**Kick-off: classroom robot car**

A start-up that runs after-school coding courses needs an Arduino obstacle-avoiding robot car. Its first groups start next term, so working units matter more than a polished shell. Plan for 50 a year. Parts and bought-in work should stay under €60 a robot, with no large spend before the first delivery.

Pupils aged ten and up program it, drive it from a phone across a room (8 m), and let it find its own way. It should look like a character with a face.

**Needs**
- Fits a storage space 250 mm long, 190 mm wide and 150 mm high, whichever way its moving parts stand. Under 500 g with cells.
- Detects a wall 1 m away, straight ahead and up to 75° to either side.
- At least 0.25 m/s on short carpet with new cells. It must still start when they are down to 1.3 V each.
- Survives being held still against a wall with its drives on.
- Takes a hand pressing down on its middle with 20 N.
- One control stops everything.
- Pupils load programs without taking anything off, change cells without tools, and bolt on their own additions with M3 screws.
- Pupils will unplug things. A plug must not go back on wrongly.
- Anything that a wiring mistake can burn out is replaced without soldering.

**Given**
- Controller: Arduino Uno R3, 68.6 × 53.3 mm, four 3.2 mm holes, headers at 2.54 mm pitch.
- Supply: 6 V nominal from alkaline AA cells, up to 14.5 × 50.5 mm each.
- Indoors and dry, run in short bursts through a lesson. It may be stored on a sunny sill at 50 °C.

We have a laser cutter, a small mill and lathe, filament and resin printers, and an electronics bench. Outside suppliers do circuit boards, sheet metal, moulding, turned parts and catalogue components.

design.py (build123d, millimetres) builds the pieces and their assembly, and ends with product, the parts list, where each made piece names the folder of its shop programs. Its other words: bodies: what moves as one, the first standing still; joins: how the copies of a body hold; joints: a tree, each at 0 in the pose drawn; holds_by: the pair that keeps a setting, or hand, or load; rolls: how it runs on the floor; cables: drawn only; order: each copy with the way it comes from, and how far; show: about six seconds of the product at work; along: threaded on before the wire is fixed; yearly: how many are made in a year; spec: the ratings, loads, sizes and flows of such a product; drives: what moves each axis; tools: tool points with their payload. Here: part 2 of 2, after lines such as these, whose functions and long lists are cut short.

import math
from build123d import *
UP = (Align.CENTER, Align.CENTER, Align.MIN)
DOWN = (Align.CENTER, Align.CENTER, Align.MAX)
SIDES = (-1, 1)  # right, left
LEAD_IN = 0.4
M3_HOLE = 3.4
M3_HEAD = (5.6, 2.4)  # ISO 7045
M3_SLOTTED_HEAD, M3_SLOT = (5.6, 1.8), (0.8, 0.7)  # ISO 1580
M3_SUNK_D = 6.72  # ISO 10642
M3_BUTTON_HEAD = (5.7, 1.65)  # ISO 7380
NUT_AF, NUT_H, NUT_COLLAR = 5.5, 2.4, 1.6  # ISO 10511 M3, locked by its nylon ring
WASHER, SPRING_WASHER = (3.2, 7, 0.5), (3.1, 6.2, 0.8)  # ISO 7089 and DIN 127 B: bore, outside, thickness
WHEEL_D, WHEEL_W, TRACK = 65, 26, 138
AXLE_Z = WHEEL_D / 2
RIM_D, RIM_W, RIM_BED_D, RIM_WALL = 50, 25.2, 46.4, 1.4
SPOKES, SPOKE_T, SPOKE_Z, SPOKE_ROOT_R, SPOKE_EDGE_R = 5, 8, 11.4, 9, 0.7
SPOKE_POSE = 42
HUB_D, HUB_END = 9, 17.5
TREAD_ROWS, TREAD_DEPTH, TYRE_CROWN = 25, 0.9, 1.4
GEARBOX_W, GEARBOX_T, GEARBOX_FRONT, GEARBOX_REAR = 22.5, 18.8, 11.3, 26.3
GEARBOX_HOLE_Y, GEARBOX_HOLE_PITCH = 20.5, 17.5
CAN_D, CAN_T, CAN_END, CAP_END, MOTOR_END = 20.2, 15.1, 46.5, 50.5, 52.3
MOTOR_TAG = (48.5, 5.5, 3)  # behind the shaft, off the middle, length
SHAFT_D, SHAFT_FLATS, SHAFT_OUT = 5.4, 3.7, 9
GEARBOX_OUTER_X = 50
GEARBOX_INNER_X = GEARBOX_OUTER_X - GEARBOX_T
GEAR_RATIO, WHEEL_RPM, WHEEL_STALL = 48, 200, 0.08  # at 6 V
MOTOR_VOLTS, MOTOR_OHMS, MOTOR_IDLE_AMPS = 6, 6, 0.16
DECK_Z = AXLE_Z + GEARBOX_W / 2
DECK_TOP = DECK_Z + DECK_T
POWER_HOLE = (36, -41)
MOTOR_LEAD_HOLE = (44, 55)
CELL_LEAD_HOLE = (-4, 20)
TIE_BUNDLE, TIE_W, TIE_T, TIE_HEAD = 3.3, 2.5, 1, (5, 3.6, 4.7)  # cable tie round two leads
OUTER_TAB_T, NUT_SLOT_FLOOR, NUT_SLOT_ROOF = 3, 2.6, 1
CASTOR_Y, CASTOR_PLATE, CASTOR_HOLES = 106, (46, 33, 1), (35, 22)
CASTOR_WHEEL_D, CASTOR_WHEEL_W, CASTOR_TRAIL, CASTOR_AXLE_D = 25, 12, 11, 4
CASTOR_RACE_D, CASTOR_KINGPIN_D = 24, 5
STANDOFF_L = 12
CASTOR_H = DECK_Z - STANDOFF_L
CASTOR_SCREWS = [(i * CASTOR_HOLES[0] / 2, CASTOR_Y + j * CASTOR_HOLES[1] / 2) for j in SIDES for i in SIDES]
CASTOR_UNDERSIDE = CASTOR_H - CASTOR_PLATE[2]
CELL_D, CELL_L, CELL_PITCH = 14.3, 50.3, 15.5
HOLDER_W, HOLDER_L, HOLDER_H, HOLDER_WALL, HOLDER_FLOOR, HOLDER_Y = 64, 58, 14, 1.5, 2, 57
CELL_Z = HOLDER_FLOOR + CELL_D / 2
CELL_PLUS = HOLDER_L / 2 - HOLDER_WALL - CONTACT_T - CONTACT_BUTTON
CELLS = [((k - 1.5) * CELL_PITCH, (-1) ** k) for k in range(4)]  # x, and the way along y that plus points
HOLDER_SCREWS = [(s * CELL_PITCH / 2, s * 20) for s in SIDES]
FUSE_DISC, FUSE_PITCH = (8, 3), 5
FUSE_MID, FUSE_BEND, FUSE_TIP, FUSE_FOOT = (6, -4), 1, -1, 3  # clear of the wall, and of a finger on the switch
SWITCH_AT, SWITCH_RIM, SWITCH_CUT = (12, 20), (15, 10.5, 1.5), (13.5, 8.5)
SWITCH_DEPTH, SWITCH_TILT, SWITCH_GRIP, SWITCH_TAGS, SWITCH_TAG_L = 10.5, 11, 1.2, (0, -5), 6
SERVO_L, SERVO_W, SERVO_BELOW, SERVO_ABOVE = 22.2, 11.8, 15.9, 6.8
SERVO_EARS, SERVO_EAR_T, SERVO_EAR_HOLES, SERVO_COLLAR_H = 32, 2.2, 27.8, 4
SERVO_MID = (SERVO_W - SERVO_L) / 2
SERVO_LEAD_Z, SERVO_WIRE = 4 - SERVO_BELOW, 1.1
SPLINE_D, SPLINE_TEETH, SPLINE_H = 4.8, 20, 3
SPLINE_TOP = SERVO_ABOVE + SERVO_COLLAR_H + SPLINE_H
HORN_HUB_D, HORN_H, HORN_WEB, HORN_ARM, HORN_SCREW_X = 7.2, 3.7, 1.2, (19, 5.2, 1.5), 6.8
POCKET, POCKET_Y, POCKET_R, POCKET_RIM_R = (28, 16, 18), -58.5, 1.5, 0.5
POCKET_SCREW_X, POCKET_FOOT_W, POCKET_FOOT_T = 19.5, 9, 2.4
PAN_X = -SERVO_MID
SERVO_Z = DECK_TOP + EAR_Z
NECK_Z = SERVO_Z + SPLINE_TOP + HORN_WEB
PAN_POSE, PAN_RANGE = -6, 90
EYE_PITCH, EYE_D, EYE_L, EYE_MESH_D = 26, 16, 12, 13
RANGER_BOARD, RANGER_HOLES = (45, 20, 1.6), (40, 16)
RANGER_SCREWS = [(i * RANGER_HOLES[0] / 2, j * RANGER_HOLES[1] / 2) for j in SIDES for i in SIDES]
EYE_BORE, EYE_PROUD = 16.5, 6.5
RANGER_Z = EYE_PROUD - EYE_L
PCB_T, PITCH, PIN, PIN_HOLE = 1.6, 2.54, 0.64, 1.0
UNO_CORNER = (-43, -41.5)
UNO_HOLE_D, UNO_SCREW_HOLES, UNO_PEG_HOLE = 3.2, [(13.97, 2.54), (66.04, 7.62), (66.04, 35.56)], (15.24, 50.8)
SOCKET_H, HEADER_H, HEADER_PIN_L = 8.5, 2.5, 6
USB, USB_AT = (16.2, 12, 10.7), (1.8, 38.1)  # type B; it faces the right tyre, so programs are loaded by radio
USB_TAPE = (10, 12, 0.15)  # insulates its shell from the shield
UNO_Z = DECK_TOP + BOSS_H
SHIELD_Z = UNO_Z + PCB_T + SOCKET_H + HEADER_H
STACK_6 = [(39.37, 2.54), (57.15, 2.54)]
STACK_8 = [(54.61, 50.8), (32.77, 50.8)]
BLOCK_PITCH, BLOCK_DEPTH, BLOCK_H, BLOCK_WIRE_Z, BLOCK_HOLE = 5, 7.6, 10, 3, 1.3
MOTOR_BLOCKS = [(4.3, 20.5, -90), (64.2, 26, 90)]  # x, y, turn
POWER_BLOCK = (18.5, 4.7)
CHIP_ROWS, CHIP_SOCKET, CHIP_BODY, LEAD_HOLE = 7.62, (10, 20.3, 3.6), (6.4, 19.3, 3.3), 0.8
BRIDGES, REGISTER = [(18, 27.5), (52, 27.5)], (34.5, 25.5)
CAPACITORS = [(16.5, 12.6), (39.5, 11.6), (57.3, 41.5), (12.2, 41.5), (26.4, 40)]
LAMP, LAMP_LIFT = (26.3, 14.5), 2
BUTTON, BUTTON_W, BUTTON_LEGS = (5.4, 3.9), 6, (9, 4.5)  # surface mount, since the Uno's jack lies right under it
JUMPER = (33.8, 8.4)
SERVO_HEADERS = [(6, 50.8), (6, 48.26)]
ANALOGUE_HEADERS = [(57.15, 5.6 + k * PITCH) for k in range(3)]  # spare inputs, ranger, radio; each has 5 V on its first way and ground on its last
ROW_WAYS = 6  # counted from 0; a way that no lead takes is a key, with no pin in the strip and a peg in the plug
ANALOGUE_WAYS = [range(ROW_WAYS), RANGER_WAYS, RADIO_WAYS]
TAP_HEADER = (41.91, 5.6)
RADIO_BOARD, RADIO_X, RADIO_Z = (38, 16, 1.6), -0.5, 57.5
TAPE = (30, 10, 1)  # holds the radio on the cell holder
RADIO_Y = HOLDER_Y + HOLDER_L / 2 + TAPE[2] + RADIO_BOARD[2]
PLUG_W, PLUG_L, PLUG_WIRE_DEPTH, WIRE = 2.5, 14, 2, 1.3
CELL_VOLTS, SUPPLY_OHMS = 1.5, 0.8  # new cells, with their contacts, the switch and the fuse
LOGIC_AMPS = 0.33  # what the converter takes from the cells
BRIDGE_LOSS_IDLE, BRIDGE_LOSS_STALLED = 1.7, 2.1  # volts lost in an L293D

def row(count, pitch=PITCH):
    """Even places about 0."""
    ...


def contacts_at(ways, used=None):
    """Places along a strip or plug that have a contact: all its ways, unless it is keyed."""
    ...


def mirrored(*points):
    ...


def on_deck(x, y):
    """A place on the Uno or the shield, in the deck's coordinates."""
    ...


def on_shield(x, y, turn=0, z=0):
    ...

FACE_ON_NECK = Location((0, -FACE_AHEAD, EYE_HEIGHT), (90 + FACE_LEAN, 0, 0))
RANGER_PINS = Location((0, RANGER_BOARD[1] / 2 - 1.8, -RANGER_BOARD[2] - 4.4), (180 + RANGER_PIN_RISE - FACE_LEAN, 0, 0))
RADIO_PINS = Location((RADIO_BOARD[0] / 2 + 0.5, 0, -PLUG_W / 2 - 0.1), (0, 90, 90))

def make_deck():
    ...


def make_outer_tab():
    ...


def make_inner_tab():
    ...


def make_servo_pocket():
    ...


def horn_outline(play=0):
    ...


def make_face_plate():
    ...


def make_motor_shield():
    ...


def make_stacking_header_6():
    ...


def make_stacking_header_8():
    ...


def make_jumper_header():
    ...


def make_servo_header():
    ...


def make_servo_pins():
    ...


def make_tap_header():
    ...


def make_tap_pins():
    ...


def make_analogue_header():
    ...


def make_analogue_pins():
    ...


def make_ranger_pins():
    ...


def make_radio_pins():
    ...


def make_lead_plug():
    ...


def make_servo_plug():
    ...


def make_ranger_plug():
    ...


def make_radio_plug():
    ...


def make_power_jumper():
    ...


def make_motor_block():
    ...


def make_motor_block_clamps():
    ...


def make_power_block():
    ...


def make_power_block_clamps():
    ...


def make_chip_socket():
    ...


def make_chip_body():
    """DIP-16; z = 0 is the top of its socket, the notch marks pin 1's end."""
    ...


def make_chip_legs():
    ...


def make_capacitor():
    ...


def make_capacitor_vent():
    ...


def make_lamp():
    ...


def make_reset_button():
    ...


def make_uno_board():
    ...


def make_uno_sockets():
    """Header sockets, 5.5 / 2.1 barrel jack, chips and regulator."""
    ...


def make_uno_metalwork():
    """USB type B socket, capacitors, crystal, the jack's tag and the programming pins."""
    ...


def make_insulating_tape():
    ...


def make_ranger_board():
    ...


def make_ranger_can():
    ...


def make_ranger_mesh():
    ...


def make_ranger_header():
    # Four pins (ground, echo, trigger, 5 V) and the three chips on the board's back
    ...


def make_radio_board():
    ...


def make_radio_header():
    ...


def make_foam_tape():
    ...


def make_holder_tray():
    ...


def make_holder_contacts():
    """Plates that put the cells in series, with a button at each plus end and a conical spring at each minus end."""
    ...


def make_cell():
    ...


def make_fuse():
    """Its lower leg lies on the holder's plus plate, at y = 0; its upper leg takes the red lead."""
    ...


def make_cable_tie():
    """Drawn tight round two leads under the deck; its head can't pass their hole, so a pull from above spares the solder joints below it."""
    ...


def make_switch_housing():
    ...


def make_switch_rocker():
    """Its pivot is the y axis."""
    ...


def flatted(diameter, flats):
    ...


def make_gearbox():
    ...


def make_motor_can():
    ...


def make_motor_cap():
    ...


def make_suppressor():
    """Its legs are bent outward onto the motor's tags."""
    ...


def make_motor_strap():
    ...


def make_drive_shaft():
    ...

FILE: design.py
# Wheel: z = 0 is the tyre's middle, +z its outer side

def make_rim():
    lip, bed, half = RIM_D / 2, RIM_BED_D / 2, RIM_W / 2
    inside, back = bed - RIM_WALL, SPOKE_Z - SPOKE_T
    with BuildPart() as rim:
        with Locations((0, 0, back)):
            Cylinder(bed, SPOKE_T, align=UP)
        with BuildSketch(Plane.XY.offset(back)) as windows:
            Circle(inside)
            Circle(SPOKE_ROOT_R, mode=Mode.SUBTRACT)
            with PolarLocations(0, SPOKES):
                Polygon((0, -4.4), (inside + 1, -1.7), (inside + 1, 1.7), (0, 4.4), align=None, mode=Mode.SUBTRACT)
            fillet(windows.vertices(), 2.2)
        extrude(amount=SPOKE_T, mode=Mode.SUBTRACT)
        fillet(rim.faces().sort_by(Axis.Z)[-1].inner_wires().edges(), SPOKE_EDGE_R)
        with BuildSketch(Plane.XZ):  # barrel with its two lips
            Polygon((inside, -half), (lip, -half), (lip, RIM_WALL - half), (bed, RIM_WALL - half), (bed, half - RIM_WALL), (lip, half - RIM_WALL), (lip, half), (lip - 1.4, half), (lip - 2, SPOKE_Z), (lip - 2, back), (inside, back), align=None)
        revolve(axis=Axis.Z)
        for k in range(SPOKES):  # a rib behind each spoke
            with BuildSketch(Plane.XZ.rotated((0, 0, 360 / SPOKES * k))):
                Polygon((3, -6), (inside + 0.5, back - 1), (inside + 0.5, back), (3, back), align=None)
            extrude(amount=0.6, both=True)
        with BuildSketch(Plane.XZ):  # hub
            Polygon((0, -HUB_END), (HUB_D / 2, -HUB_END), (HUB_D / 2, back - 3), (8.5, back), (0, back), align=None)
        revolve(axis=Axis.Z)
        with Locations((0, 0, SPOKE_Z)):
            Cone(6.4, 7.4, 4.4, align=DOWN, mode=Mode.SUBTRACT)  # dish
        with Locations((0, 0, SPOKE_Z - 4.4)):
            Cylinder(4, 0.8, align=UP)
        with BuildSketch(Plane.XY.offset(-HUB_END)):  # takes the TT shaft
            add(flatted(SHAFT_D - 0.04, SHAFT_FLATS - 0.04))
        extrude(amount=GEARBOX_OUTER_X + SHAFT_OUT - TRACK / 2 + HUB_END, mode=Mode.SUBTRACT)
        with Locations((0, 0, -HUB_END)):
            Cone(SHAFT_D / 2 + LEAD_IN, SHAFT_FLATS / 2, 1.2, align=UP, mode=Mode.SUBTRACT)
    return rim.part


def make_tyre():
    r, half, lip, bed, bead = WHEEL_D / 2, WHEEL_W / 2, RIM_D / 2, RIM_BED_D / 2, RIM_W / 2 - RIM_WALL
    with BuildPart() as tyre:
        with BuildSketch(Plane.XZ) as section:
            Polygon((bed, -bead), (lip, -bead), (lip, -half), (r - TYRE_CROWN, -half), (r, -6), (r, 6), (r - TYRE_CROWN, half), (lip, half), (lip, bead), (bed, bead),
                    (bed, bead - 2), (r - 3, bead - 2), (r - 3, 2 - bead), (bed, 2 - bead), align=None)
            fillet(section.vertices().filter_by(lambda v: abs(v.X - r + TYRE_CROWN) < 0.01), 4.5)
            with Locations((r, 0)):
                Rectangle(2 * TREAD_DEPTH, 1, mode=Mode.SUBTRACT)  # middle groove
        revolve(axis=Axis.Z)
        for s in SIDES:  # the two halves of the tread stand half a row apart
            rows = [Plane.YZ.rotated((0, 0, 360 / TREAD_ROWS * (k + s / 4))) for k in range(TREAD_ROWS)]
            with BuildSketch(*[p.offset(r - TREAD_DEPTH) for p in rows]):  # slanted pockets
                with Locations((0, s * 3.8)):
                    Polygon((-4.2, -s * 2.4), (-0.2, -s * 2.4), (4.2, s * 2.4), (0.2, s * 2.4), align=None)
            extrude(amount=2, mode=Mode.SUBTRACT)
            with BuildSketch(*[p.offset(r - TYRE_CROWN - TREAD_DEPTH) for p in rows]):  # shoulder slots
                with Locations((0, s * 10.6)):
                    Rectangle(1.5, 6.4)
            extrude(amount=3, mode=Mode.SUBTRACT)
    return tyre.part


# Castor: the plate's top is z = 0, the wheel trails toward +y

CASTOR_AXLE = Location((0, CASTOR_TRAIL, CASTOR_WHEEL_D / 2 - CASTOR_H), (0, 90, 0))


def make_castor_plate():
    t = CASTOR_PLATE[2]
    with BuildPart() as plate:
        with BuildSketch():
            RectangleRounded(*CASTOR_PLATE[:2], 5)
            with GridLocations(*CASTOR_HOLES, 2, 2):
                Circle(M3_HOLE / 2, mode=Mode.SUBTRACT)
        extrude(amount=-t)
        with Locations((0, 0, -t)):
            Cone(CASTOR_RACE_D / 2 - 2, CASTOR_RACE_D / 2, 1.6, align=DOWN)  # upper race
            Cylinder(CASTOR_KINGPIN_D / 2, 4.8, align=DOWN)
        with Locations((0, 0, -t - 3.95)):
            Cylinder(4, 0.85, align=DOWN)  # head of the kingpin
    return plate.part


def make_castor_fork():
    crown, axle, gap = -CASTOR_PLATE[2] - 1.65, CASTOR_AXLE.position.Z, CASTOR_WHEEL_W / 2 + 0.5
    with BuildPart() as fork:
        with Locations((0, 0, crown)):
            Cylinder(CASTOR_RACE_D / 2, 2.25, align=DOWN)  # lower race
        chamfer(fork.faces().sort_by(Axis.Z)[-1].edges(), 0.8)
        for s in SIDES:
            with BuildSketch(Plane.YZ.offset(s * (gap + 0.5))):
                Polygon((-8, crown - 2), (-5, crown - 8), (CASTOR_TRAIL - 2.6, axle - 3), (CASTOR_TRAIL + 3.9, axle + 0.8), (9, crown - 2), align=None)
                with Locations((CASTOR_TRAIL, axle)):
                    Circle(4)
            extrude(amount=0.5, both=True)
        with Locations(CASTOR_AXLE):
            Cylinder(CASTOR_AXLE_D / 2, 2 * gap + 2)
            with Locations(*[(0, 0, s * (gap + 1.5)) for s in SIDES]):
                Cylinder(3, 1)  # riveted ends
        Hole(CASTOR_KINGPIN_D / 2 + 0.05, 6)
    return fork.part


def make_castor_wheel():
    with BuildPart() as wheel:
        Cylinder(CASTOR_WHEEL_D / 2, CASTOR_WHEEL_W)
        fillet(wheel.edges().filter_by(GeomType.CIRCLE), 2.5)
        Cylinder(4, CASTOR_WHEEL_W + 0.6)
        Hole(CASTOR_AXLE_D / 2 + 0.1)
    return wheel.part


def make_standoff():
    with BuildPart() as standoff:
        with BuildSketch():
            RegularPolygon(NUT_AF / 2, 6, major_radius=False)
            Circle(1.5, mode=Mode.SUBTRACT)
        extrude(amount=STANDOFF_L)
    return standoff.part


# Servo

def spline():
    with BuildSketch() as section:
        Polygon(*[Vector(SPLINE_D / 2 - 0.25 * (k % 2), 0).rotate(Axis.Z, 180 / SPLINE_TEETH * k) for k in range(2 * SPLINE_TEETH)], align=None)
    return section.sketch


def make_servo_case():
    with BuildPart() as case:
        with Locations((SERVO_MID, 0, -SERVO_BELOW)):
            Box(SERVO_L, SERVO_W, SERVO_BELOW + SERVO_ABOVE, align=UP)
        fillet(case.edges().filter_by(Axis.Z), 0.6)
        chamfer(case.faces().filter_by(Plane.XY).edges(), 0.3)
        for z in (-0.6, 5.5 - SERVO_BELOW):  # seams between the three shells
            with BuildSketch(Plane.XY.offset(z)):
                with Locations((SERVO_MID, 0)):
                    Rectangle(SERVO_L + 1, SERVO_W + 1)
                    Rectangle(SERVO_L - 0.5, SERVO_W - 0.5, mode=Mode.SUBTRACT)
            extrude(amount=0.25, mode=Mode.SUBTRACT)
        with BuildSketch():  # ears with their keyholes
            with Locations((SERVO_MID, 0)):
                RectangleRounded(SERVO_EARS, SERVO_W, 0.8)
                with GridLocations(SERVO_EAR_HOLES, 0, 2, 1):
                    Circle(1.05, mode=Mode.SUBTRACT)
                with GridLocations(SERVO_EARS, 0, 2, 1):
                    Rectangle(4, 1.1, mode=Mode.SUBTRACT)
        extrude(amount=SERVO_EAR_T)
        with BuildSketch(Plane.XY.offset(SERVO_ABOVE - 0.3)):  # covers of the output gear and the one before it
            Circle(SERVO_W / 2 - 0.1)
            with Locations((-4, 0)):
                SlotOverall(10, 5.6)
        extrude(amount=SERVO_COLLAR_H + 0.3)
        with Locations((0, 0, SERVO_ABOVE + SERVO_COLLAR_H)):
            Hole(SPLINE_D / 2 + 0.05, 4)
        with Locations((SERVO_W / 2, 0, SERVO_LEAD_Z)):
            Box(3, 3 * SERVO_WIRE + 0.8, SERVO_WIRE + 0.6, mode=Mode.SUBTRACT)  # the lead comes out here
    return case.part


def make_servo_output():
    with BuildPart() as output:
        with Locations((0, 0, SPLINE_TOP - SPLINE_H)):
            Cylinder(SPLINE_D / 2, 4, align=DOWN)
        with BuildSketch(Plane.XY.offset(SPLINE_TOP)):
            add(spline())
        extrude(amount=-SPLINE_H)
        with Locations((0, 0, SPLINE_TOP)):
            Hole(1, 5)
    return output.part


def make_horn():
    # Its top is z = 0
    with BuildPart() as horn:
        with BuildSketch():
            add(horn_outline())
        extrude(amount=-HORN_ARM[2])
        Cylinder(HORN_HUB_D / 2, HORN_H, align=DOWN)
        with BuildSketch(Plane.XY.offset(-HORN_WEB)):
            add(spline())
        extrude(amount=-HORN_H, mode=Mode.SUBTRACT)
        with GridLocations(HORN_SCREW_X, 0, 3, 1):
            Hole(1.15)
    return horn.part


# Fasteners

def pan_screw(d, length, head_d, head_h, point=0.0):
    """Cross-recessed pan head; a tapping screw has a point."""
    tip, end = (point, 0.1 * d) if point else (0.12 * d, 0.38 * d)
    with BuildPart() as screw:
        with BuildSketch(Plane.XZ):
            with BuildLine():
                Polyline((0.28 * head_d, head_h), (0, head_h), (0, -length), (end, -length), (d / 2, tip - length), (d / 2, 0), (head_d / 2, 0), (head_d / 2, 0.45 * head_h))
                TangentArc((head_d / 2, 0.45 * head_h), (0.28 * head_d, head_h), tangent=(0, 1))
            make_face()
        revolve(axis=Axis.Z)
        with BuildSketch(Plane.XY.offset(head_h)):
            Rectangle(0.5 * head_d, 0.12 * head_d)
            Rectangle(0.12 * head_d, 0.5 * head_d)
        extrude(amount=-0.6 * head_h, mode=Mode.SUBTRACT)
    return screw.part


def make_motor_screw():
    """A button head leaves the wheel room to run."""
    head_d, head_h = M3_BUTTON_HEAD
    with BuildPart() as screw:
        with BuildSketch(Plane.XZ):
            with BuildLine():
                Polyline((1.2, head_h), (0, head_h), (0, -30), (1.15, -30), (1.5, -29.65), (1.5, 0), (head_d / 2, 0), (head_d / 2, 0.25))
                RadiusArc((head_d / 2, 0.25), (1.2, head_h), -3.2)
            make_face()
        revolve(axis=Axis.Z)
        with BuildSketch(Plane.XY.offset(head_h)):
            RegularPolygon(1, 6, major_radius=False)
        extrude(amount=-1, mode=Mode.SUBTRACT)
    return screw.part


def make_board_screw():
    return pan_screw(3, 16, *M3_HEAD)


def make_deck_screw():
    return pan_screw(3, 10, *M3_HEAD)


def make_pocket_screw():
    head_d, head_h = M3_SLOTTED_HEAD
    with BuildPart() as screw:
        Cylinder(1.5, 10, align=DOWN)
        chamfer(screw.faces().sort_by(Axis.Z)[0].edges(), 0.35)
        Cylinder(head_d / 2, head_h, align=UP)
        fillet(screw.faces().sort_by(Axis.Z)[-1].edges(), 0.9)
        with Locations((0, 0, head_h)):
            Box(head_d, *M3_SLOT, align=DOWN, mode=Mode.SUBTRACT)
    return screw.part


def make_castor_screw():
    return pan_screw(3, 6, *M3_HEAD)


def make_spline_screw():
    return pan_screw(2, 5, 4, 1.6)


def make_horn_screw():
    return pan_screw(2.2, 6.5, 4.2, 1.8, point=1.8)


def make_ear_screw():
    return pan_screw(2, 8, 3.8, 1.66, point=1.6)


def make_ranger_screw():
    return pan_screw(1.7, 5, 3.2, 1.4, point=1.4)


def make_holder_screw():
    with BuildPart() as screw:
        Cylinder(1.5, 10, align=DOWN)
        Cone(1.5, M3_SUNK_D / 2, M3_SUNK_D / 2 - 1.5, align=DOWN)
        with BuildSketch():
            RegularPolygon(1, 6, major_radius=False)
        extrude(amount=-1.3, mode=Mode.SUBTRACT)
    return screw.part


def make_nut():
    with BuildPart() as nut:
        Cylinder(3.2, NUT_H, align=UP)
        chamfer(nut.edges().filter_by(GeomType.CIRCLE), 0.35)
        with BuildSketch():
            RegularPolygon(NUT_AF / 2, 6, major_radius=False)
        extrude(amount=NUT_H, mode=Mode.INTERSECT)
        with Locations((0, 0, NUT_H)):
            Cylinder(2.6, NUT_COLLAR, align=UP)
        chamfer(nut.faces().sort_by(Axis.Z)[-1].edges(), 0.4)
        Hole(1.5)
    return nut.part


def make_washer():
    bore, outside, t = WASHER
    with BuildPart() as washer:
        Cylinder(outside / 2, t, align=UP)
        Hole(bore / 2)
    return washer.part


def make_spring_washer():
    """Drawn pressed flat; it stands 1.6 high when free."""
    bore, outside, t = SPRING_WASHER
    with BuildPart() as washer:
        Cylinder(outside / 2, t, align=UP)
        Hole(bore / 2)
        with Locations(Location((outside / 2, 0, t / 2), (30, 0, 0))):
            Box(outside * 0.75, 0.25, 4 * t, mode=Mode.SUBTRACT)  # the split
    return washer.part


# Places

def sideways(s, x, y=0, z=AXLE_Z):
    """On side s, with its z pointing outward and its x forward."""
    return Plane((s * x, y, z), x_dir=(0, -1, 0), z_dir=(s, 0, 0)).location


def upright(x, y, z, way):
    """With its y up and its z along x, that way."""
    return Plane((x, y, z), x_dir=(0, way, 0), z_dir=(way, 0, 0)).location


FLIP = Rot(180, 0, 0)
MOTORS = [sideways(s, GEARBOX_INNER_X) for s in SIDES]
WHEEL_TURNS = [Rot(0, 0, 180 + s * SPOKE_POSE) for s in SIDES]
WHEELS = [sideways(s, TRACK / 2) * turn for s, turn in zip(SIDES, WHEEL_TURNS)]
MOTOR_SCREW_Z = [AXLE_Z + z for z in row(2, GEARBOX_HOLE_PITCH)]
CASTOR = Pos(0, CASTOR_Y, CASTOR_H)
HOLDER = Pos(0, HOLDER_Y, DECK_TOP)
FUSE_AT = HOLDER * Pos(CELLS[-1][0], HOLDER_WALL - HOLDER_L / 2, CELL_Z)
SWITCH = Pos(*SWITCH_AT, DECK_TOP)
TIES = [Location((x, y, DECK_Z), (0, 0, turn)) for (x, y), turn in zip([*mirrored(MOTOR_LEAD_HOLE), mirrored(POWER_HOLE)[0], CELL_LEAD_HOLE], (0, -90, 90, 0))]
UNO = Pos(*UNO_CORNER, UNO_Z)
SERVO = Pos(PAN_X, POCKET_Y, SERVO_Z)
EAR = SERVO * Pos(SERVO_MID + SERVO_EAR_HOLES / 2, 0, SERVO_EAR_T)
NECK = Location((PAN_X, POCKET_Y, NECK_Z), (0, 0, PAN_POSE))
FACE = NECK * FACE_ON_NECK
RANGER = FACE * Pos(0, 0, RANGER_Z)
RADIO = Location((RADIO_X, RADIO_Y, RADIO_Z), (90, 0, 0))
RANGER_PLUGS = [RANGER * RANGER_PINS * Pos(u, 0, 0) for u in row(4)]  # ground, echo, trigger, 5 V
RADIO_PLUGS = [RADIO * RADIO_PINS * Pos(u, 0, 0) for u in row(4)]  # RX, TX, ground, 5 V
KEYED_PLUGS = [on_shield(*p, z=HEADER_H) for p in ANALOGUE_HEADERS[1:]]  # the ranger's and the radio's; behind the head, each holds its four leads in one housing
SHIELD_ENDS = [place * Pos(u, 0, 0) for place, used in zip(KEYED_PLUGS, ANALOGUE_WAYS[1:]) for u in contacts_at(ROW_WAYS, used)]  # the ranger's leads, then the radio's
SERVO_PLUG = on_shield(*SERVO_HEADERS[0], z=HEADER_H)

# Names

def named(piece, *numbers):
    return [f"{piece}-{n}" for n in numbers]


def unit(name, parts):
    """The pieces of one bought unit: each with its material, finish and grams."""
    return {piece: {"bought": name, "material": material, "finish": finish, "grams": grams} for piece, (material, finish, grams) in parts.items()}


def printed(folder):
    return {"folder": folder, "material": "PETG", "finish": "white plastic"}


def tapped(d, pitch, *spans):
    return [{"male": False, "d": d, "pitch": pitch, "from": [0, 0, a], "to": [0, 0, b]} for a, b in spans]


PIECES = {
    "Deck": printed("deck"),
    "Outer tab": printed("outer_tab"),
    "Inner tab": printed("inner_tab"),
    "Servo pocket": printed("servo_pocket"),
    "Face": printed("face"),
    "Motor shield": {"folder": "motor_shield", "material": "FR4", "finish": "#1c6f9c plastic"},
    **unit(f"TT gear motor 1:{GEAR_RATIO}, 3-6 V, {WHEEL_RPM} rpm, 1 A stall, double shaft", {
        "Gearbox": ("ABS", "yellow plastic", 11), "Motor can": ("steel", "zinc steel", 15), "Motor cap": ("PA6", "black plastic", 2),
        "Motor strap": ("PC", "clear", 0.4), "Drive shaft": ("PA6", "white plastic", 1)}),
    **unit("robot wheel 65 x 26 with tyre, for TT shaft", {"Rim": ("ABS", "#e3c928 plastic", 13), "Tyre": ("rubber", "black rubber", 17)}),
    **unit("swivel castor 25 x 12 nylon, top plate 46 x 33, 10 kg", {
        "Castor plate": ("steel", "zinc steel", 12), "Castor fork": ("steel", "zinc steel", 10), "Castor wheel": ("PA6", "white plastic", 5)}),
    **unit("battery holder 4 x AA, 64 x 58 x 14, leads, 6 V", {"Cell holder": ("ABS", "black plastic", 13), "Cell contacts": ("spring steel", "nickel", 2.5)}),
    **unit("resettable fuse, radial, 16 V, holds 1.5 A, trips at 3 A, with sleeved legs", {"Fuse": ("epoxy", "#e0b030 plastic", 0.5)}),
    "Cell": {"bought": "CELL AA", "finish": "#e8782a paint", "grams": 23},  # alkaline
    **unit("ceramic disc capacitor 100 nF 50 V", {"Suppressor": ("epoxy", "#c8781e plastic", 0.1)}),
    **unit("nylon tie 2.5 wide, 80 N, closed on two leads with its tail cut off", {"Cable tie": ("PA6", "white plastic", 0.1)}),
    **unit("polyimide insulating tape 10 x 12 x 0.15", {"Insulating tape": ("polyimide", "#b8781e plastic", 0.02)}),
    **unit("mini rocker switch KCD11, 1-pole, 3 A, for a 13.5 x 8.5 cut-out", {"Switch housing": ("PA6", "black plastic", 1.4), "Switch rocker": ("PA6", "black plastic", 0.5)}),
    **unit("hobby servo SG90 9 g, 4.8-6 V, 0.7 A stall, 0.18 N m", {
        "Servo case": ("PC", "#2548b8 plastic", 8.5), "Servo output": ("acetal (POM)", "white plastic", 0.5)}),
    **unit("servo horn, two arms, 20 teeth", {"Horn": ("PA6", "white plastic", 0.3)}),  # sold 32 long and clipped to length
    **unit("ultrasonic ranging module HC-SR04, 5 V 15 mA", {
        "Ranger board": ("FR4", "#1c5fa8 plastic", 3), "Ranger header": ("PA6", "black plastic", 0.8),
        "Ranger can": ("aluminium", "aluminium", 2.2), "Ranger mesh": ("steel", "#1c2233 paint", 0.1)}),
    **unit("Bluetooth serial module HC-05, 5 V 40 mA", {"Radio board": ("FR4", "#1c4f8c plastic", 3), "Radio header": ("PA6", "black plastic", 0.6)}),
    **unit("double-sided foam tape 30 x 10 x 1", {"Foam tape": ("foam", "black foam", 0.1)}),
    **unit("Arduino Uno R3 controller board, 5 V", {
        "Uno board": ("FR4", "#1c5f8c plastic", 12), "Uno sockets": ("PA6", "black plastic", 8), "Uno metalwork": ("steel", "nickel", 5)}),
    **unit("male pin strip, 6 ways at 2.54 mm, for stacking, 3 A", {"Stacking header 6": ("PBT-GF30", "black plastic", 0.4)}),
    **unit("male pin strip, 8 ways at 2.54 mm, for stacking, 3 A", {"Stacking header 8": ("PBT-GF30", "black plastic", 0.5)}),
    **unit("male pin strip, 2 ways at 2.54 mm, 3 A", {"Jumper header": ("PBT-GF30", "black plastic", 0.1)}),
    **unit("male pin strip, 3 ways at 2.54 mm, 3 A", {"Servo header": ("PBT-GF30", "black plastic", 0.06), "Servo pins": ("brass", "tin", 0.12)}),
    **unit("male pin strip, 4 ways at 2.54 mm, 3 A", {"Tap header": ("PBT-GF30", "black plastic", 0.08), "Tap pins": ("brass", "tin", 0.16)}),
    **unit("male pin strip, 6 ways at 2.54 mm, 3 A", {
        "Analogue header": ("PBT-GF30", "black plastic", 0.12), "Analogue pins": ("brass", "tin", 0.24),
        "Ranger pins": ("brass", "tin", 0.16), "Radio pins": ("brass", "tin", 0.16)}),  # two pins are pulled from each keyed strip before soldering
    **unit("jumper link 2.54 mm, 3 A", {"Power jumper": ("PA6", "black plastic", 0.1)}),
    **unit("terminal block, 5 poles, pcb 5.00 mm, 10 A", {"Motor block": ("PA6", "#2a86d8 plastic", 1.3), "Motor terminals": ("brass", "nickel", 2.2)}),
    **unit("terminal block, 2 poles, pcb 5.00 mm, 10 A", {"Power block": ("PA6", "#2a86d8 plastic", 0.5), "Power terminals": ("brass", "nickel", 0.9)}),
    **unit("IC socket DIP-16", {"Chip socket": ("PBT-GF30", "black plastic", 0.7)}),
    **unit("L293D dual H-bridge, DIP-16, 0.6 A, 1.2 A peak", {"Bridge chip": ("epoxy", "#2c2c32 plastic", 0.8), "Bridge legs": ("copper", "tin", 0.2)}),
    **unit("74HC595 shift register, DIP-16", {"Register chip": ("epoxy", "#2c2c32 plastic", 0.8), "Register legs": ("copper", "tin", 0.2)}),
    **unit("electrolytic capacitor 100 uF 16 V, 5 x 9", {"Capacitor": ("aluminium", "black plastic", 0.35), "Capacitor vent": ("aluminium", "aluminium", 0.02)}),
    **unit("green LED 3 mm, 2 V 3 mA", {"Lamp": ("epoxy", "#38d048 plastic", 0.1)}),
    **unit("tactile switch 6 x 6 x 5, surface mount", {"Reset button": ("PA6", "black plastic", 0.3)}),
    **unit("crimp plug 1-way, 2.54 mm, 3 A", {"Lead plug": ("PA6", "black plastic", 0.15)}),
    **unit("crimp plug 3-way, 2.54 mm, 3 A", {"Servo plug": ("PA6", "black plastic", 0.4)}),
    **unit("crimp plug 6-way, 2.54 mm, 3 A, keying pegs in ways 4 and 5", {"Ranger plug": ("PA6", "black plastic", 0.8)}),
    **unit("crimp plug 6-way, 2.54 mm, 3 A, keying pegs in ways 2 and 4", {"Radio plug": ("PA6", "black plastic", 0.8)}),
    "Standoff": {"bought": "brass hexagon pillar M3 x 12, tapped through", "material": "brass", "finish": "brass", "grams": 2.1,
                 "threads": tapped(3, 0.5, (0, STANDOFF_L / 2), (STANDOFF_L, STANDOFF_L / 2))},
    "Motor screw": {"bought": "ISO7380 M3x30"},
    "Board screw": {"bought": "ISO7045 M3x16"},
    "Deck screw": {"bought": "ISO7045 M3x10"},
    "Pocket screw": {"bought": "slotted pan head screw M3 x 10, ISO 1580", "material": "steel", "finish": "zinc steel", "grams": 0.8,
                     "threads": [{"male": True, "d": 3, "pitch": 0.5, "from": [0, 0, 0], "to": [0, 0, -10]}]},
    "Castor screw": {"bought": "ISO7045 M3x6"},
    "Holder screw": {"bought": "ISO10642 M3x10"},
    "Spline screw": {"bought": "ISO7045 M2x5"},
    "Horn screw": {"bought": "TAPPING 2.2x6.5"},
    "Ear screw": {"bought": "TAPPING 2x8"},
    "Ranger screw": {"bought": "TAPPING 1.7x5"},
    "Nut": {"bought": "ISO10511 M3"},
    "Washer": {"bought": "ISO7089 M3"},
    "Spring washer": {"bought": "spring lock washer M3, DIN 127 B, 3.1 x 6.2 x 0.8", "material": "spring steel", "finish": "zinc steel", "grams": 0.11},
}
PIECES["Cell contacts"]["flexible"] = PIECES["Motor strap"]["flexible"] = True
PIECES["Servo output"]["threads"] = tapped(2, 0.4, (SPLINE_TOP, SPLINE_TOP - 5))


# Leads


def lead(finish, *stations, d=WIRE):
    """Stations are points on the frame, or (point, direction), or (point, direction, body)."""
    stations = [s if isinstance(s[0], (tuple, Vector)) else (s,) for s in stations]
    points = [Vector(s[0]) for s in stations]
    through = []
    for k, s in enumerate(stations):
        way = Vector(s[1]) if len(s) > 1 else (points[k] - points[k - 1]).normalized() + (points[k + 1] - points[k]).normalized()
        through.append([s[2] if len(s) > 2 else "frame", [round(v, 2) for v in points[k]], [round(v, 3) for v in way.normalized()]])
    return {"d": d, "finish": finish, "through": through}


def in_plug(place, way, x=0, body="frame"):
    """The two stations at a plug's back: way is 1 where the lead starts there, and -1 where it ends there."""
    along = Plane(place).z_dir * way
    return [((place * Pos(x, 0, z)).position, along, body) for z in (PLUG_L - PLUG_WIRE_DEPTH, PLUG_L + 0.5)][::way]


def in_block(place, x):
    """The two stations where a lead starts in a terminal block."""
    return [((place * Pos(x, y, BLOCK_WIRE_Z)).position, -Plane(place).y_dir) for y in (0.5, -BLOCK_DEPTH / 2 - 0.5)]


def through_deck(x, y, way, tied=False):
    below = (TIE_HEAD[2] + TIE_W) / 2 if tied else 0
    return [((x, y, z), (0, 0, way)) for z in (DECK_Z - below, DECK_TOP)[::way]]


def motor_lead(s, k, finish, terminal, arch):
    """From the block on side s, over the deck and down behind the motor to its upper (k = 1) or lower tag."""
    behind, off, length = MOTOR_TAG
    tag_x, tag_z = s * (GEARBOX_INNER_X + (GEARBOX_T - CAN_T) / 2 - length + 0.7), AXLE_Z + k * off
    below = [(s * 41, 57.5, 34.8), (s * 35.5, 59.5, 34.3), (s * 31.2, 55.8, 37)] if k > 0 else [(s * 43, 57.5, 32), (s * 35.5, 57.8, 27.5)]
    return lead(finish, *in_block(on_shield(*MOTOR_BLOCKS[s > 0]), terminal), *arch, *through_deck(s * (MOTOR_LEAD_HOLE[0] - k), MOTOR_LEAD_HOLE[1], -1, tied=True),
                *below, ((tag_x, behind + 3, tag_z), (0, -1, 0)), ((tag_x, behind + 0.2, tag_z), (0, -1, 0)))


def from_holder(s):
    """The holder's own lead on side s: from its end plate along the front wall, and down through the deck, where it is tied. The plus lead starts at the fuse instead."""
    x, wall, z = s * CELLS[-1][0], HOLDER_Y - HOLDER_L / 2, DECK_TOP + CELL_Z
    down_x = CELL_LEAD_HOLE[0] + s
    return [((x + s * 3, wall + HOLDER_WALL - WIRE / 2, z), (-s, -0.2, 0)), ((x - s * 4, wall - 0.8, z), (-s, -0.15, 0)), ((down_x + s * 8, wall - 1.2, z - 2.5), (-s, -0.2, -0.1)),
            *through_deck(down_x, CELL_LEAD_HOLE[1], -1, tied=True)]


def backward(stations):
    return [(point, -Vector(way)) for point, way in reversed(stations)]


def servo_lead(k, finish):
    spread = SERVO_WIRE * 1.05 * k
    start = [((PAN_X + SERVO_W / 2 + x, POCKET_Y + spread, SERVO_Z + SERVO_LEAD_Z), (1, 0, 0)) for x in (-1.5, 3.2)]
    way = [((19.5, -58.7, 61), (0.3, 1, 0)), ((20, -58.5, 68), (1, 0.3, 0)), ((20.3, -53, 74), (1, 0, 0)), ((20.3, -47, 68), (1, 0, 0)), ((19, -46.5, 56), (1, 0, 0)), ((14, -40, 49.2), (1, 0.3, 0)),
           ((0, -24, 49.2), (0.8, 0.6, 0)), ((-22, -1, 49.2), (0.5, 0.9, 0)), ((-41, 6.5, 49.2), (0.2, 1, 0)), ((-46.5, 8.5, 55), (0, 1, 0)), ((-45, 15, 63), (0, 1, 0)), ((-44, 21, 73), (0.5, 1, 0)),
           ((-42.5, 20, 83), (1, 0.6, 0)), ((-39, 14, 88.3), (1, 0.3, 0))]
    return lead(finish, *start, *[tuple(Vector(p) + Vector(across) * spread) for p, across in way], *in_plug(SERVO_PLUG, -1, k * PITCH), d=SERVO_WIRE)


def ranger_lead(k, finish):
    """A loop behind the head gives slack for the whole pan: at its ends the plugs are 62 apart at most."""
    u, end, z = row(4, 2)[k], SHIELD_ENDS[k].position, 95 + 1.8 * k
    return lead(finish, *in_plug(RANGER_PLUGS[k], 1, body="head"), (8 + u, -36, 129), (15 + u, -25 - u / 2, 124.5), (28 + u / 2, -13 - u, 116), (37 + u / 2, -10 - u, z + 6), (31, -18 - u, z),
                (end.X + 8, end.Y + 5, z), (end.X + 1.2, end.Y + 0.8, z - 6), *in_plug(SHIELD_ENDS[k], -1))


def radio_lead(k, finish):
    """Over the cells, a loop of slack behind the shield, and an arch over it."""
    u, end, z = row(4, 1.5)[k], SHIELD_ENDS[4 + k].position, RADIO_PLUGS[k].position.Z
    return lead(finish, *in_plug(RADIO_PLUGS[k], 1), (40, 83, z + 3), (37, 70, 67 + u), (25 + u, 48, 66), (8 + 0.7 * u, 34 - 0.7 * u, 65.5), (0.5 + u, 26, 63), (-3.5 + u, 20.5, 60), (-7 + u, 15.5, 64),
                (-6.5 + u, 12, 74), (-3 + u, 4, 81 - 0.5 * u), (5 + u, -9, 86 - u), (end.X - 1, end.Y + 6, 89 - 0.3 * u), *in_plug(SHIELD_ENDS[4 + k], -1))


SWITCH_TAG_Z = DECK_TOP - SWITCH_DEPTH - SWITCH_TAG_L + 2

# Rails
#   Cells, 6 V behind 0.8 ohm, 1 A at work, 1.8 A peak: resettable fuse F1 on the holder's plus plate (holds 1.5 A) - red lead
#     - rocker switch (3 A, the stop for everything) - blue lead - power block; the purple lead is the return. New cells give 5.2 V at work and 4.6 V at peak, cells at 1.3 V give 4.2 V and 3.6 V.
#   7.2 V, 0.2 A: the shield's step-up converter U4, which works down to 2 V, fed from the cells through the jumper; it goes to the Uno's VIN.
#     Its diode D2 keeps USB power off the cells' rail, and at 7.2 V the Uno shuts its own USB supply off, so the two never meet.
#   5 V, 0.2 A: the Uno's regulator; Uno, register, the bridges' logic, ranger and radio.
# Loads
#   Right motor, cells, 0.25 A running, 0.48 A stalled: bridge U1 (0.6 A, 1.2 A peak, 1 W at stall, with its own thermal cut-out), channel M2, speed on D3, right block, yellow and brown leads.
#   Left motor, the same: bridge U2, channel M4, speed on D5, left block, yellow and brown leads.
#   Servo, cells, 0.2 A moving, 0.7 A stalled: pin D10, servo header, three-wire lead; its potentiometer and driver are inside it.
#     It scans while the wheels stand, and then has 5.6 V from new cells and 4.6 V from cells at 1.3 V.
#   Ranger, 5 V rail, 15 mA: echo A0, trigger A1, four leads in a keyed plug on the analogue header's middle row.
#   Radio, 5 V rail, 40 mA: the Uno's own serial port, D1 (divided to 3.3 V) and D0, four leads in a plug with another key on the analogue header's rear row.
#     It is set to the bootloader's 115200 baud, so a program is loaded through it at a press of the reset button, with both wheels on.
CABLES = [
    motor_lead(-1, -1, "#e8c040 plastic", 2 * BLOCK_PITCH, [(-50.5, -25, 69), (-50, -15, 70.5), (-48, -5, 73.4), (-47, 8, 73.5), (-47, 27, 68.5), (-47, 47, 63), (-46, 54.5, 55)]),
    motor_lead(-1, 1, "#7a4a4a plastic", BLOCK_PITCH, [(-48.5, -23, 66.5), (-53, -15, 63), (-53.5, -6, 62.5), (-52.5, 3, 64.5), (-53, 13, 67.5), (-51.5, 24, 71), (-45.5, 34, 71), (-43.5, 44, 68), (-43, 53.5, 58)]),
    motor_lead(1, -1, "#e8c040 plastic", BLOCK_PITCH, [(34, -6, 67), (42, 12, 60), (45, 34, 56), (45, 49.5, 54)]),
    motor_lead(1, 1, "#7a4a4a plastic", 2 * BLOCK_PITCH, [(32.5, -1, 67), (39.5, 14, 60), (42.5, 34, 56), (43, 49.5, 54)]),
    lead("#c83030 plastic", ((FUSE_AT * Pos(FUSE_TIP, FUSE_MID[1], FUSE_PITCH)).position, (-1, 0, 0)), *from_holder(1)[2:], (-1.5, 20, 35), ((SWITCH_AT[0] + SWITCH_TAGS[1] - 0.4, SWITCH_AT[1], SWITCH_TAG_Z), (1, 0, 0))),
    lead("#2a6cc8 plastic", *in_block(on_shield(*POWER_BLOCK), -BLOCK_PITCH / 2), (-28.5, -46.5, 66), (-31.5, -47, 59.5), (-34.3, -43.5, 52.5), *through_deck(1 - POWER_HOLE[0], POWER_HOLE[1], -1, tied=True),
         (-32.5, -36.5, 34.5), (-18, -27, 35.5), (7, 2, 34), ((SWITCH_AT[0] + SWITCH_TAGS[0], SWITCH_AT[1] - 1.4, SWITCH_TAG_Z), (0, 1, 0))),
    lead("#9a6ab8 plastic", *in_block(on_shield(*POWER_BLOCK), BLOCK_PITCH / 2), (-23.3, -51, 67), (-23.5, -57, 60.5), (-26.5, -57, 54.5), (-32, -53, 52.5), (-36.5, -46.5, 52.5), *through_deck(-1 - POWER_HOLE[0], POWER_HOLE[1], -1, tied=True),
         (-35.5, -35, 34), (-18, -14, 38.5), (-7, 14, 34.5), *backward(from_holder(-1))),
    *[servo_lead(k, finish) for k, finish in zip((-1, 0, 1), ("#f07848 plastic", "#d84040 plastic", "#6a4030 plastic"))],
    *[ranger_lead(k, finish) for k, finish in enumerate(("#6a4a40 plastic", "#909098 plastic", "white plastic", "#d85050 plastic"))],
    *[radio_lead(k, finish) for k, finish in enumerate(("black plastic", "#e0d040 plastic", "#189078 plastic", "#c85840 plastic"))],
]


# Order of assembly

ABOVE, BELOW, BEHIND = [0, 0, 1], [0, 0, -1], [0, 1, 0]
BEHIND_FACE = list(-Plane(FACE).z_dir)


def put(copies, way, travel):
    return {"put": copies if isinstance(copies, list) else [copies], "from": list(way), "travel": travel}


def drive_steps(s):
    n = 1 + (s > 0)
    pair = (2 * n - 1, 2 * n)
    return [
        {"group": f"inner tab {n}", "steps": [{"put": [f"Inner tab-{n}"]}, put(named("Nut", *pair), (0, -s, 0), 10)]},
        put(f"@inner tab {n}", ABOVE, 35),
        put(f"Outer tab-{n}", ABOVE, 35),
        {"group": f"motor {n}", "steps": [{"put": [f"{p}-{n}" for p in ("Gearbox", "Motor can", "Motor cap", "Motor strap", "Drive shaft")]}, put(f"Suppressor-{n}", (-s, 0, 0), 8)]},
        put(f"@motor {n}", BELOW, 30),
        put(named("Motor screw", *pair), (s, 0, 0), 35),
    ]


SHIELD_PARTS = ["Jumper header-1", *named("Chip socket", 1, 2, 3), "Lamp-1", "Reset button-1"]
SHIELD_UNITS = [[f"{pins}-1", f"Analogue header-{n}"] for n, pins in enumerate(("Analogue pins", "Ranger pins", "Radio pins"), 1)]
SHIELD_UNITS += [[f"{soldered}-{n}", f"{other}-{n}"] for soldered, other, count in (
    ("Servo pins", "Servo header", 2), ("Tap pins", "Tap header", 1),
    ("Capacitor", "Capacitor vent", 5), ("Motor terminals", "Motor block", 2), ("Power terminals", "Power block", 1)) for n in range(1, count + 1)]

STACK_HEADERS = [*named("Stacking header 6", 1, 2), *named("Stacking header 8", 1, 2)]
CHIPS = [["Bridge legs-1", "Bridge chip-1"], ["Bridge legs-2", "Bridge chip-2"], ["Register legs-1", "Register chip-1"]]
RANGER_COPIES = ["Ranger board-1", "Ranger header-1", *named("Ranger can", 1, 2), *named("Ranger mesh", 1, 2)]

ORDER = [
    {"put": ["Deck-1"]},
    put(["Switch housing-1", "Switch rocker-1"], ABOVE, 22),
    *drive_steps(-1),
    *drive_steps(1),
    put(named("Standoff", 1, 2, 3, 4), BELOW, 10),
    put(named("Washer", 1, 2, 3, 4), ABOVE, 5),
    put(named("Spring washer", 1, 2, 3, 4), ABOVE, 5),
    put(named("Deck screw", 1, 2, 3, 4), ABOVE, 14),
    put(["Castor plate-1", "Castor fork-1", "Castor wheel-1"], BELOW, 15),
    put(named("Spring washer", 5, 6, 7, 8), BELOW, 30),
    put(named("Castor screw", 1, 2, 3, 4), BELOW, 30),
    {"group": "cell holder", "steps": [{"put": ["Cell holder-1", "Cell contacts-1"]}, put("Fuse-1", (0, -1, 0), 8)]},
    put("@cell holder", ABOVE, 20),
    put(named("Holder screw", 1, 2), ABOVE, 25),
    put(named("Nut", 5, 6), BELOW, 10),
    put("Servo pocket-1", ABOVE, 10),
    put(named("Pocket screw", 1, 2), ABOVE, 25),
    put(named("Nut", 7, 8), BELOW, 10),
    put(["Uno board-1", "Uno sockets-1", "Uno metalwork-1"], ABOVE, 20),
    put("Insulating tape-1", ABOVE, 8),
    put(named("Board screw", 1, 2, 3), ABOVE, 28),
    put(named("Nut", 9, 10, 11), BELOW, 8),
    put(["Rim-1", "Tyre-1"], (-1, 0, 0), 20),
    put(["Rim-2", "Tyre-2"], (1, 0, 0), 20),
    {"group": "shield", "steps": [
        {"put": ["Motor shield-1"]},
        *[put(copy, ABOVE, 12) for copy in SHIELD_PARTS + SHIELD_UNITS],
        put(STACK_HEADERS, BELOW, 6),
        *[put(chip, ABOVE, 10) for chip in CHIPS],
        put("Power jumper-1", ABOVE, 12),
    ]},
    put("@shield", ABOVE, 15),
    {"put": ["Servo case-1", "Servo output-1"], "path": [[-SERVO_WIRE, 0, 0], [0, 0, 25]]},
    put("Ear screw-1", ABOVE, 20),
    {"group": "head", "steps": [{"put": ["Face-1"]}, put("Horn-1", BELOW, 8), put(named("Horn screw", 1, 2), BELOW, 10)]},
    put("@head", ABOVE, 10),
    put("Spline screw-1", ABOVE, 55),
    put(RANGER_COPIES, BEHIND_FACE, 18),
    put(named("Ranger screw", 1, 2, 3, 4), BEHIND_FACE, 10),
    put("Foam tape-1", BEHIND, 8),
    put(["Radio board-1", "Radio header-1"], (0, 0.6, 0.8), 25),
    *[put(f"Lead plug-{n}", Plane(place).z_dir, 10) for n, place in enumerate(RANGER_PLUGS + RADIO_PLUGS, 1)],
    put("Ranger plug-1", ABOVE, 10),
    put("Radio plug-1", ABOVE, 10),
    put("Servo plug-1", ABOVE, 10),
    {"put": named("Cable tie", 1, 2, 3, 4), "in_place": "tied"},
    put(named("Cell", 1, 2, 3, 4), ABOVE, 20),
]

HEADERS_UNDER_PLUGS = ["Ranger header-1"] * 4 + ["Radio header-1"] * 4


def motor_volts(amps, bridge_loss):
    """What new cells leave a wheel motor behind its bridge, while both motors draw that current."""
    return len(CELLS) * CELL_VOLTS - SUPPLY_OHMS * (LOGIC_AMPS + 2 * amps) - bridge_loss


# Behind the bridge a wheel gives 0.03 N m at stall and 0.38 m/s running free; cells at 1.3 V still give 0.02 N m, and rolling on carpet asks 0.007.
# Both wheels push with 1.9 N, and 2.4 N would lift the tail; the bridges brake to a stand before they reverse.
STALL_AMPS = motor_volts(0, BRIDGE_LOSS_STALLED) / (MOTOR_OHMS + 2 * SUPPLY_OHMS)
IDLE_LOSS = MOTOR_IDLE_AMPS * MOTOR_OHMS
WHEEL_PEAK = WHEEL_STALL * (STALL_AMPS * MOTOR_OHMS - IDLE_LOSS) / (MOTOR_VOLTS - IDLE_LOSS)
WHEEL_FREE_RPM = WHEEL_RPM * (motor_volts(MOTOR_IDLE_AMPS, BRIDGE_LOSS_IDLE) - IDLE_LOSS) / (MOTOR_VOLTS - IDLE_LOSS)
WHEEL_DRIVE = {"rated": round(WHEEL_PEAK / 4, 3), "peak": round(WHEEL_PEAK, 3), "speed": round(WHEEL_FREE_RPM * 6, -1), "brake": False}

if __name__ == "__main__":
    nut, chip, legs = make_nut(), make_chip_body(), make_chip_legs()

    def copies(piece, places):
        return [place * piece for place in places]

    assembly = Compound(children=[
        Pos(0, 0, DECK_Z) * make_deck(),  # Deck-1
        *copies(make_outer_tab(), [upright(s * GEARBOX_OUTER_X, GEARBOX_HOLE_Y, AXLE_Z, s) for s in SIDES]),  # Outer tab
        *copies(make_inner_tab(), [upright(s * GEARBOX_INNER_X, GEARBOX_HOLE_Y, AXLE_Z, -s) for s in SIDES]),  # Inner tab
        *copies(make_gearbox(), MOTORS),  # Gearbox
        *copies(make_motor_can(), MOTORS),  # Motor can
        *copies(make_motor_cap(), MOTORS),  # Motor cap
        *copies(make_motor_strap(), MOTORS),  # Motor strap
        *copies(make_suppressor(), MOTORS),  # Suppressor
        *copies(make_drive_shaft(), [motor * turn for motor, turn in zip(MOTORS, WHEEL_TURNS)]),  # Drive shaft
        *copies(make_motor_screw(), [sideways(s, GEARBOX_OUTER_X + OUTER_TAB_T, GEARBOX_HOLE_Y, z) for s in SIDES for z in MOTOR_SCREW_Z]),  # Motor screw
        *copies(nut, [sideways(s, GEARBOX_INNER_X - NUT_SLOT_FLOOR, GEARBOX_HOLE_Y, z) * FLIP for s in SIDES for z in MOTOR_SCREW_Z]),  # Nut
        *copies(make_rim(), WHEELS),  # Rim
        *copies(make_tyre(), WHEELS),  # Tyre
        CASTOR * make_castor_plate(),  # Castor plate-1
        CASTOR * make_castor_fork(),  # Castor fork-1
        CASTOR * CASTOR_AXLE * make_castor_wheel(),  # Castor wheel-1
        *copies(make_standoff(), [Pos(x, y, CASTOR_H) for x, y in CASTOR_SCREWS]),  # Standoff
        *copies(make_washer(), [Pos(x, y, DECK_TOP) for x, y in CASTOR_SCREWS]),  # Washer
        *copies(make_spring_washer(), [Pos(x, y, z) for z in (DECK_TOP + WASHER[2], CASTOR_UNDERSIDE - SPRING_WASHER[2]) for x, y in CASTOR_SCREWS]),  # Spring washer
        *copies(make_deck_screw(), [Pos(x, y, DECK_TOP + WASHER[2] + SPRING_WASHER[2]) for x, y in CASTOR_SCREWS]),  # Deck screw
        *copies(make_castor_screw(), [Pos(x, y, CASTOR_UNDERSIDE - SPRING_WASHER[2]) * FLIP for x, y in CASTOR_SCREWS]),  # Castor screw
        HOLDER * make_holder_tray(),  # Cell holder-1
        HOLDER * make_holder_contacts(),  # Cell contacts-1
        FUSE_AT * make_fuse(),  # Fuse-1
        *copies(make_holder_screw(), [HOLDER * Pos(x, y, HOLDER_FLOOR) for x, y in HOLDER_SCREWS]),  # Holder screw
        *copies(nut, [Pos(x, HOLDER_Y + y, DECK_Z) * FLIP for x, y in HOLDER_SCREWS]),  # Nut
        *copies(make_cell(), [HOLDER * Location((x, way * (CELL_PLUS - CELL_L), CELL_Z), (-90 * way, 0, 0)) for x, way in CELLS]),  # Cell
        *copies(make_cable_tie(), TIES),  # Cable tie
        SWITCH * make_switch_housing(),  # Switch housing-1
        SWITCH * Location((0, 0, SWITCH_RIM[2] / 2), (0, -SWITCH_TILT, 0)) * make_switch_rocker(),  # Switch rocker-1
        Pos(0, POCKET_Y, DECK_TOP) * make_servo_pocket(),  # Servo pocket-1
        *copies(make_pocket_screw(), [Pos(s * POCKET_SCREW_X, POCKET_Y, DECK_TOP + POCKET_FOOT_T) for s in SIDES]),  # Pocket screw
        *copies(nut, [Pos(s * POCKET_SCREW_X, POCKET_Y, DECK_Z) * FLIP for s in SIDES]),  # Nut
        SERVO * make_servo_case(),  # Servo case-1
        EAR * make_ear_screw(),  # Ear screw-1
        SERVO * Rot(0, 0, PAN_POSE) * make_servo_output(),  # Servo output-1
        NECK * make_horn(),  # Horn-1
        NECK * make_spline_screw(),  # Spline screw-1
        *copies(make_horn_screw(), [NECK * Pos(s * HORN_SCREW_X, 0, -HORN_ARM[2]) * FLIP for s in SIDES]),  # Horn screw
        FACE * make_face_plate(),  # Face-1
        RANGER * make_ranger_board(),  # Ranger board-1
        RANGER * make_ranger_header(),  # Ranger header-1
        *copies(make_ranger_can(), [RANGER * Pos(x, 0, 0) for x in row(2, EYE_PITCH)]),  # Ranger can
        *copies(make_ranger_mesh(), [RANGER * Pos(x, 0, 0) for x in row(2, EYE_PITCH)]),  # Ranger mesh
        *copies(make_ranger_screw(), [RANGER * Pos(x, y, -RANGER_BOARD[2]) * FLIP for x, y in RANGER_SCREWS]),  # Ranger screw
        UNO * make_uno_board(),  # Uno board-1
        UNO * make_uno_sockets(),  # Uno sockets-1
        UNO * make_uno_metalwork(),  # Uno metalwork-1
        UNO * Pos(USB_AT[0] + (USB[0] - USB_TAPE[0]) / 2, USB_AT[1], PCB_T + USB[2]) * make_insulating_tape(),  # Insulating tape-1
        *copies(make_board_screw(), [UNO * Pos(x, y, PCB_T) for x, y in UNO_SCREW_HOLES]),  # Board screw
        *copies(nut, [Pos(*on_deck(*p), DECK_Z) * FLIP for p in UNO_SCREW_HOLES]),  # Nut
        Pos(*UNO_CORNER, SHIELD_Z) * make_motor_shield(),  # Motor shield-1
        *copies(make_stacking_header_6(), [on_shield(*p, z=-PCB_T) * FLIP for p in STACK_6]),  # Stacking header 6
        *copies(make_stacking_header_8(), [on_shield(*p, z=-PCB_T) * FLIP for p in STACK_8]),  # Stacking header 8
        *copies(make_analogue_header(), [on_shield(*p) for p in ANALOGUE_HEADERS]),  # Analogue header
        on_shield(*ANALOGUE_HEADERS[0]) * make_analogue_pins(),  # Analogue pins-1
        on_shield(*ANALOGUE_HEADERS[1]) * make_ranger_pins(),  # Ranger pins-1
        on_shield(*ANALOGUE_HEADERS[2]) * make_radio_pins(),  # Radio pins-1
        *copies(make_servo_header(), [on_shield(*p) for p in SERVO_HEADERS]),  # Servo header
        *copies(make_servo_pins(), [on_shield(*p) for p in SERVO_HEADERS]),  # Servo pins
        on_shield(*TAP_HEADER) * make_tap_header(),  # Tap header-1
        on_shield(*TAP_HEADER) * make_tap_pins(),  # Tap pins-1
        on_shield(*JUMPER) * make_jumper_header(),  # Jumper header-1
        on_shield(*JUMPER, z=HEADER_H) * make_power_jumper(),  # Power jumper-1
        *copies(make_motor_block(), [on_shield(*p) for p in MOTOR_BLOCKS]),  # Motor block
        *copies(make_motor_block_clamps(), [on_shield(*p) for p in MOTOR_BLOCKS]),  # Motor terminals
        on_shield(*POWER_BLOCK) * make_power_block(),  # Power block-1
        on_shield(*POWER_BLOCK) * make_power_block_clamps(),  # Power terminals-1
        *copies(make_chip_socket(), [on_shield(*p) for p in (*BRIDGES, REGISTER)]),  # Chip socket
        *copies(chip, [on_shield(*p, z=CHIP_SOCKET[2]) for p in BRIDGES]),  # Bridge chip
        *copies(legs, [on_shield(*p, z=CHIP_SOCKET[2]) for p in BRIDGES]),  # Bridge legs
        on_shield(*REGISTER, 180, CHIP_SOCKET[2]) * chip,  # Register chip-1
        on_shield(*REGISTER, 180, CHIP_SOCKET[2]) * legs,  # Register legs-1
        *copies(make_capacitor(), [on_shield(*p) for p in CAPACITORS]),  # Capacitor
        *copies(make_capacitor_vent(), [on_shield(*p) for p in CAPACITORS]),  # Capacitor vent
        on_shield(*LAMP) * make_lamp(),  # Lamp-1
        on_shield(*BUTTON) * make_reset_button(),  # Reset button-1
        RADIO * make_radio_board(),  # Radio board-1
        RADIO * make_radio_header(),  # Radio header-1
        RADIO * Pos(0, -TAPE[1] / 4, RADIO_BOARD[2]) * make_foam_tape(),  # Foam tape-1
        *copies(make_lead_plug(), RANGER_PLUGS + RADIO_PLUGS),  # Lead plug
        KEYED_PLUGS[0] * make_ranger_plug(),  # Ranger plug-1
        KEYED_PLUGS[1] * make_radio_plug(),  # Radio plug-1
        SERVO_PLUG * make_servo_plug(),  # Servo plug-1
    ])

product = {
    "name": "An Arduino obstacle-avoiding robot car",
    "yearly": 50,
    "pieces": PIECES,
    "bodies": {
        "frame": ["Deck-1"],
        "right wheel": ["Drive shaft-1", "Rim-1", "Tyre-1"],
        "left wheel": ["Drive shaft-2", "Rim-2", "Tyre-2"],
        "head": ["Servo output-1", "Horn-1", "Spline screw-1", *named("Horn screw", 1, 2), "Face-1", *RANGER_COPIES, *named("Ranger screw", 1, 2, 3, 4), *named("Lead plug", 1, 2, 3, 4)],
        "castor fork": ["Castor fork-1"],
        "castor wheel": ["Castor wheel-1"],
        "rocker": ["Switch rocker-1"],
    },
    "joins": [
        ["Rim-1", "Drive shaft-1", "press"],
        ["Rim-2", "Drive shaft-2", "press"],
        *[[tab, "Deck-1", "press"] for tab in named("Inner tab", 1, 2)],
        ["Switch housing-1", "Deck-1", "snap"],
        ["Uno metalwork-1", "Uno board-1", "solder"],
        *[[cell, "Cell holder-1", "snap"] for cell in named("Cell", 1, 2, 3, 4)],
        *[[f"Suppressor-{n}", f"Motor cap-{n}", "solder"] for n in (1, 2)],
        ["Fuse-1", "Cell contacts-1", "solder"],
        ["Insulating tape-1", "Uno metalwork-1", "glue"],
        ["Foam tape-1", "Cell holder-1", "glue"],
        ["Radio board-1", "Foam tape-1", "glue"],
        *[[copy, "Motor shield-1", "solder"] for copy in SHIELD_PARTS + STACK_HEADERS + [parts[0] for parts in SHIELD_UNITS]],
        *[[pins, strip, "press"] for pins, strip in SHIELD_UNITS if "header" in strip],
        *[[copy, "Uno sockets-1", "press"] for copy in STACK_HEADERS],
        *[[chip[0], f"Chip socket-{n}", "press"] for n, chip in enumerate(CHIPS, 1)],
        *[[f"Lead plug-{n}", header, "press"] for n, header in enumerate(HEADERS_UNDER_PLUGS, 1)],  # and glued, since they have no key
        ["Ranger plug-1", "Ranger pins-1", "press"],
        ["Radio plug-1", "Radio pins-1", "press"],
        ["Servo plug-1", "Servo pins-1", "press"],
        ["Power jumper-1", "Jumper header-1", "press"],  # and glued
    ],
    "joints": [
        {"name": "right wheel", "type": "hinge", "on": "frame", "moves": "right wheel", "at": [-TRACK / 2, 0, AXLE_Z], "axis": [1, 0, 0]},
        {"name": "left wheel", "type": "hinge", "on": "frame", "moves": "left wheel", "at": [TRACK / 2, 0, AXLE_Z], "axis": [1, 0, 0]},
        {"name": "head pan", "type": "hinge", "on": "frame", "moves": "head", "at": [PAN_X, POCKET_Y, NECK_Z], "axis": [0, 0, 1], "range": [-PAN_RANGE - PAN_POSE, PAN_RANGE - PAN_POSE]},
        {"name": "castor swivel", "type": "hinge", "on": "frame", "moves": "castor fork", "at": [0, CASTOR_Y, CASTOR_H], "axis": [0, 0, 1]},
        {"name": "castor roll", "type": "hinge", "on": "castor fork", "moves": "castor wheel", "at": list((CASTOR * CASTOR_AXLE).position), "axis": [1, 0, 0]},
        {"name": "power switch", "type": "hinge", "on": "frame", "moves": "rocker", "at": [*SWITCH_AT, DECK_TOP + SWITCH_RIM[2] / 2], "axis": [0, 1, 0], "range": [0, 2 * SWITCH_TILT],
         "holds_by": ["Switch rocker-1", "Switch housing-1"]},
    ],
    "drives": [
        {"joint": "right wheel", "by": ["Gearbox-1", "Drive shaft-1"], **WHEEL_DRIVE},
        {"joint": "left wheel", "by": ["Gearbox-2", "Drive shaft-2"], **WHEEL_DRIVE},
        {"joint": "head pan", "by": ["Servo case-1", "Servo output-1"], "rated": 0.06, "peak": 0.18, "speed": 500, "brake": False},
    ],
    "tools": [{"on": "Face-1", "at": list((FACE * Pos(0, 0, EYE_PROUD)).position), "payload_kg": 0}],  # the head carries only its ranger
    "rolls": {"along": [0, -1, 0], "wheels": [["right wheel", "Tyre-1"], ["left wheel", "Tyre-2"], ["castor roll", "Castor wheel-1"]]},
    "cables": CABLES,
    "order": ORDER,
    "show": [
        {"move": {"power switch": 2 * SWITCH_TILT}, "seconds": 0.3},
        {"move": {"roll": 220, "head pan": -PAN_POSE}, "seconds": 1.3},
        {"move": {"roll": 170, "castor swivel": 180}, "seconds": 0.4},
        {"move": {"head pan": -70}, "seconds": 0.6},
        {"move": {"head pan": 82}, "seconds": 1.3},
        {"move": {"head pan": -PAN_POSE}, "seconds": 0.9},
        {"move": {"roll": 0}, "seconds": 1.2},
    ],
    "spec": {"grams": 450, "volts": 6, "size": [207, 164, 131]},
}
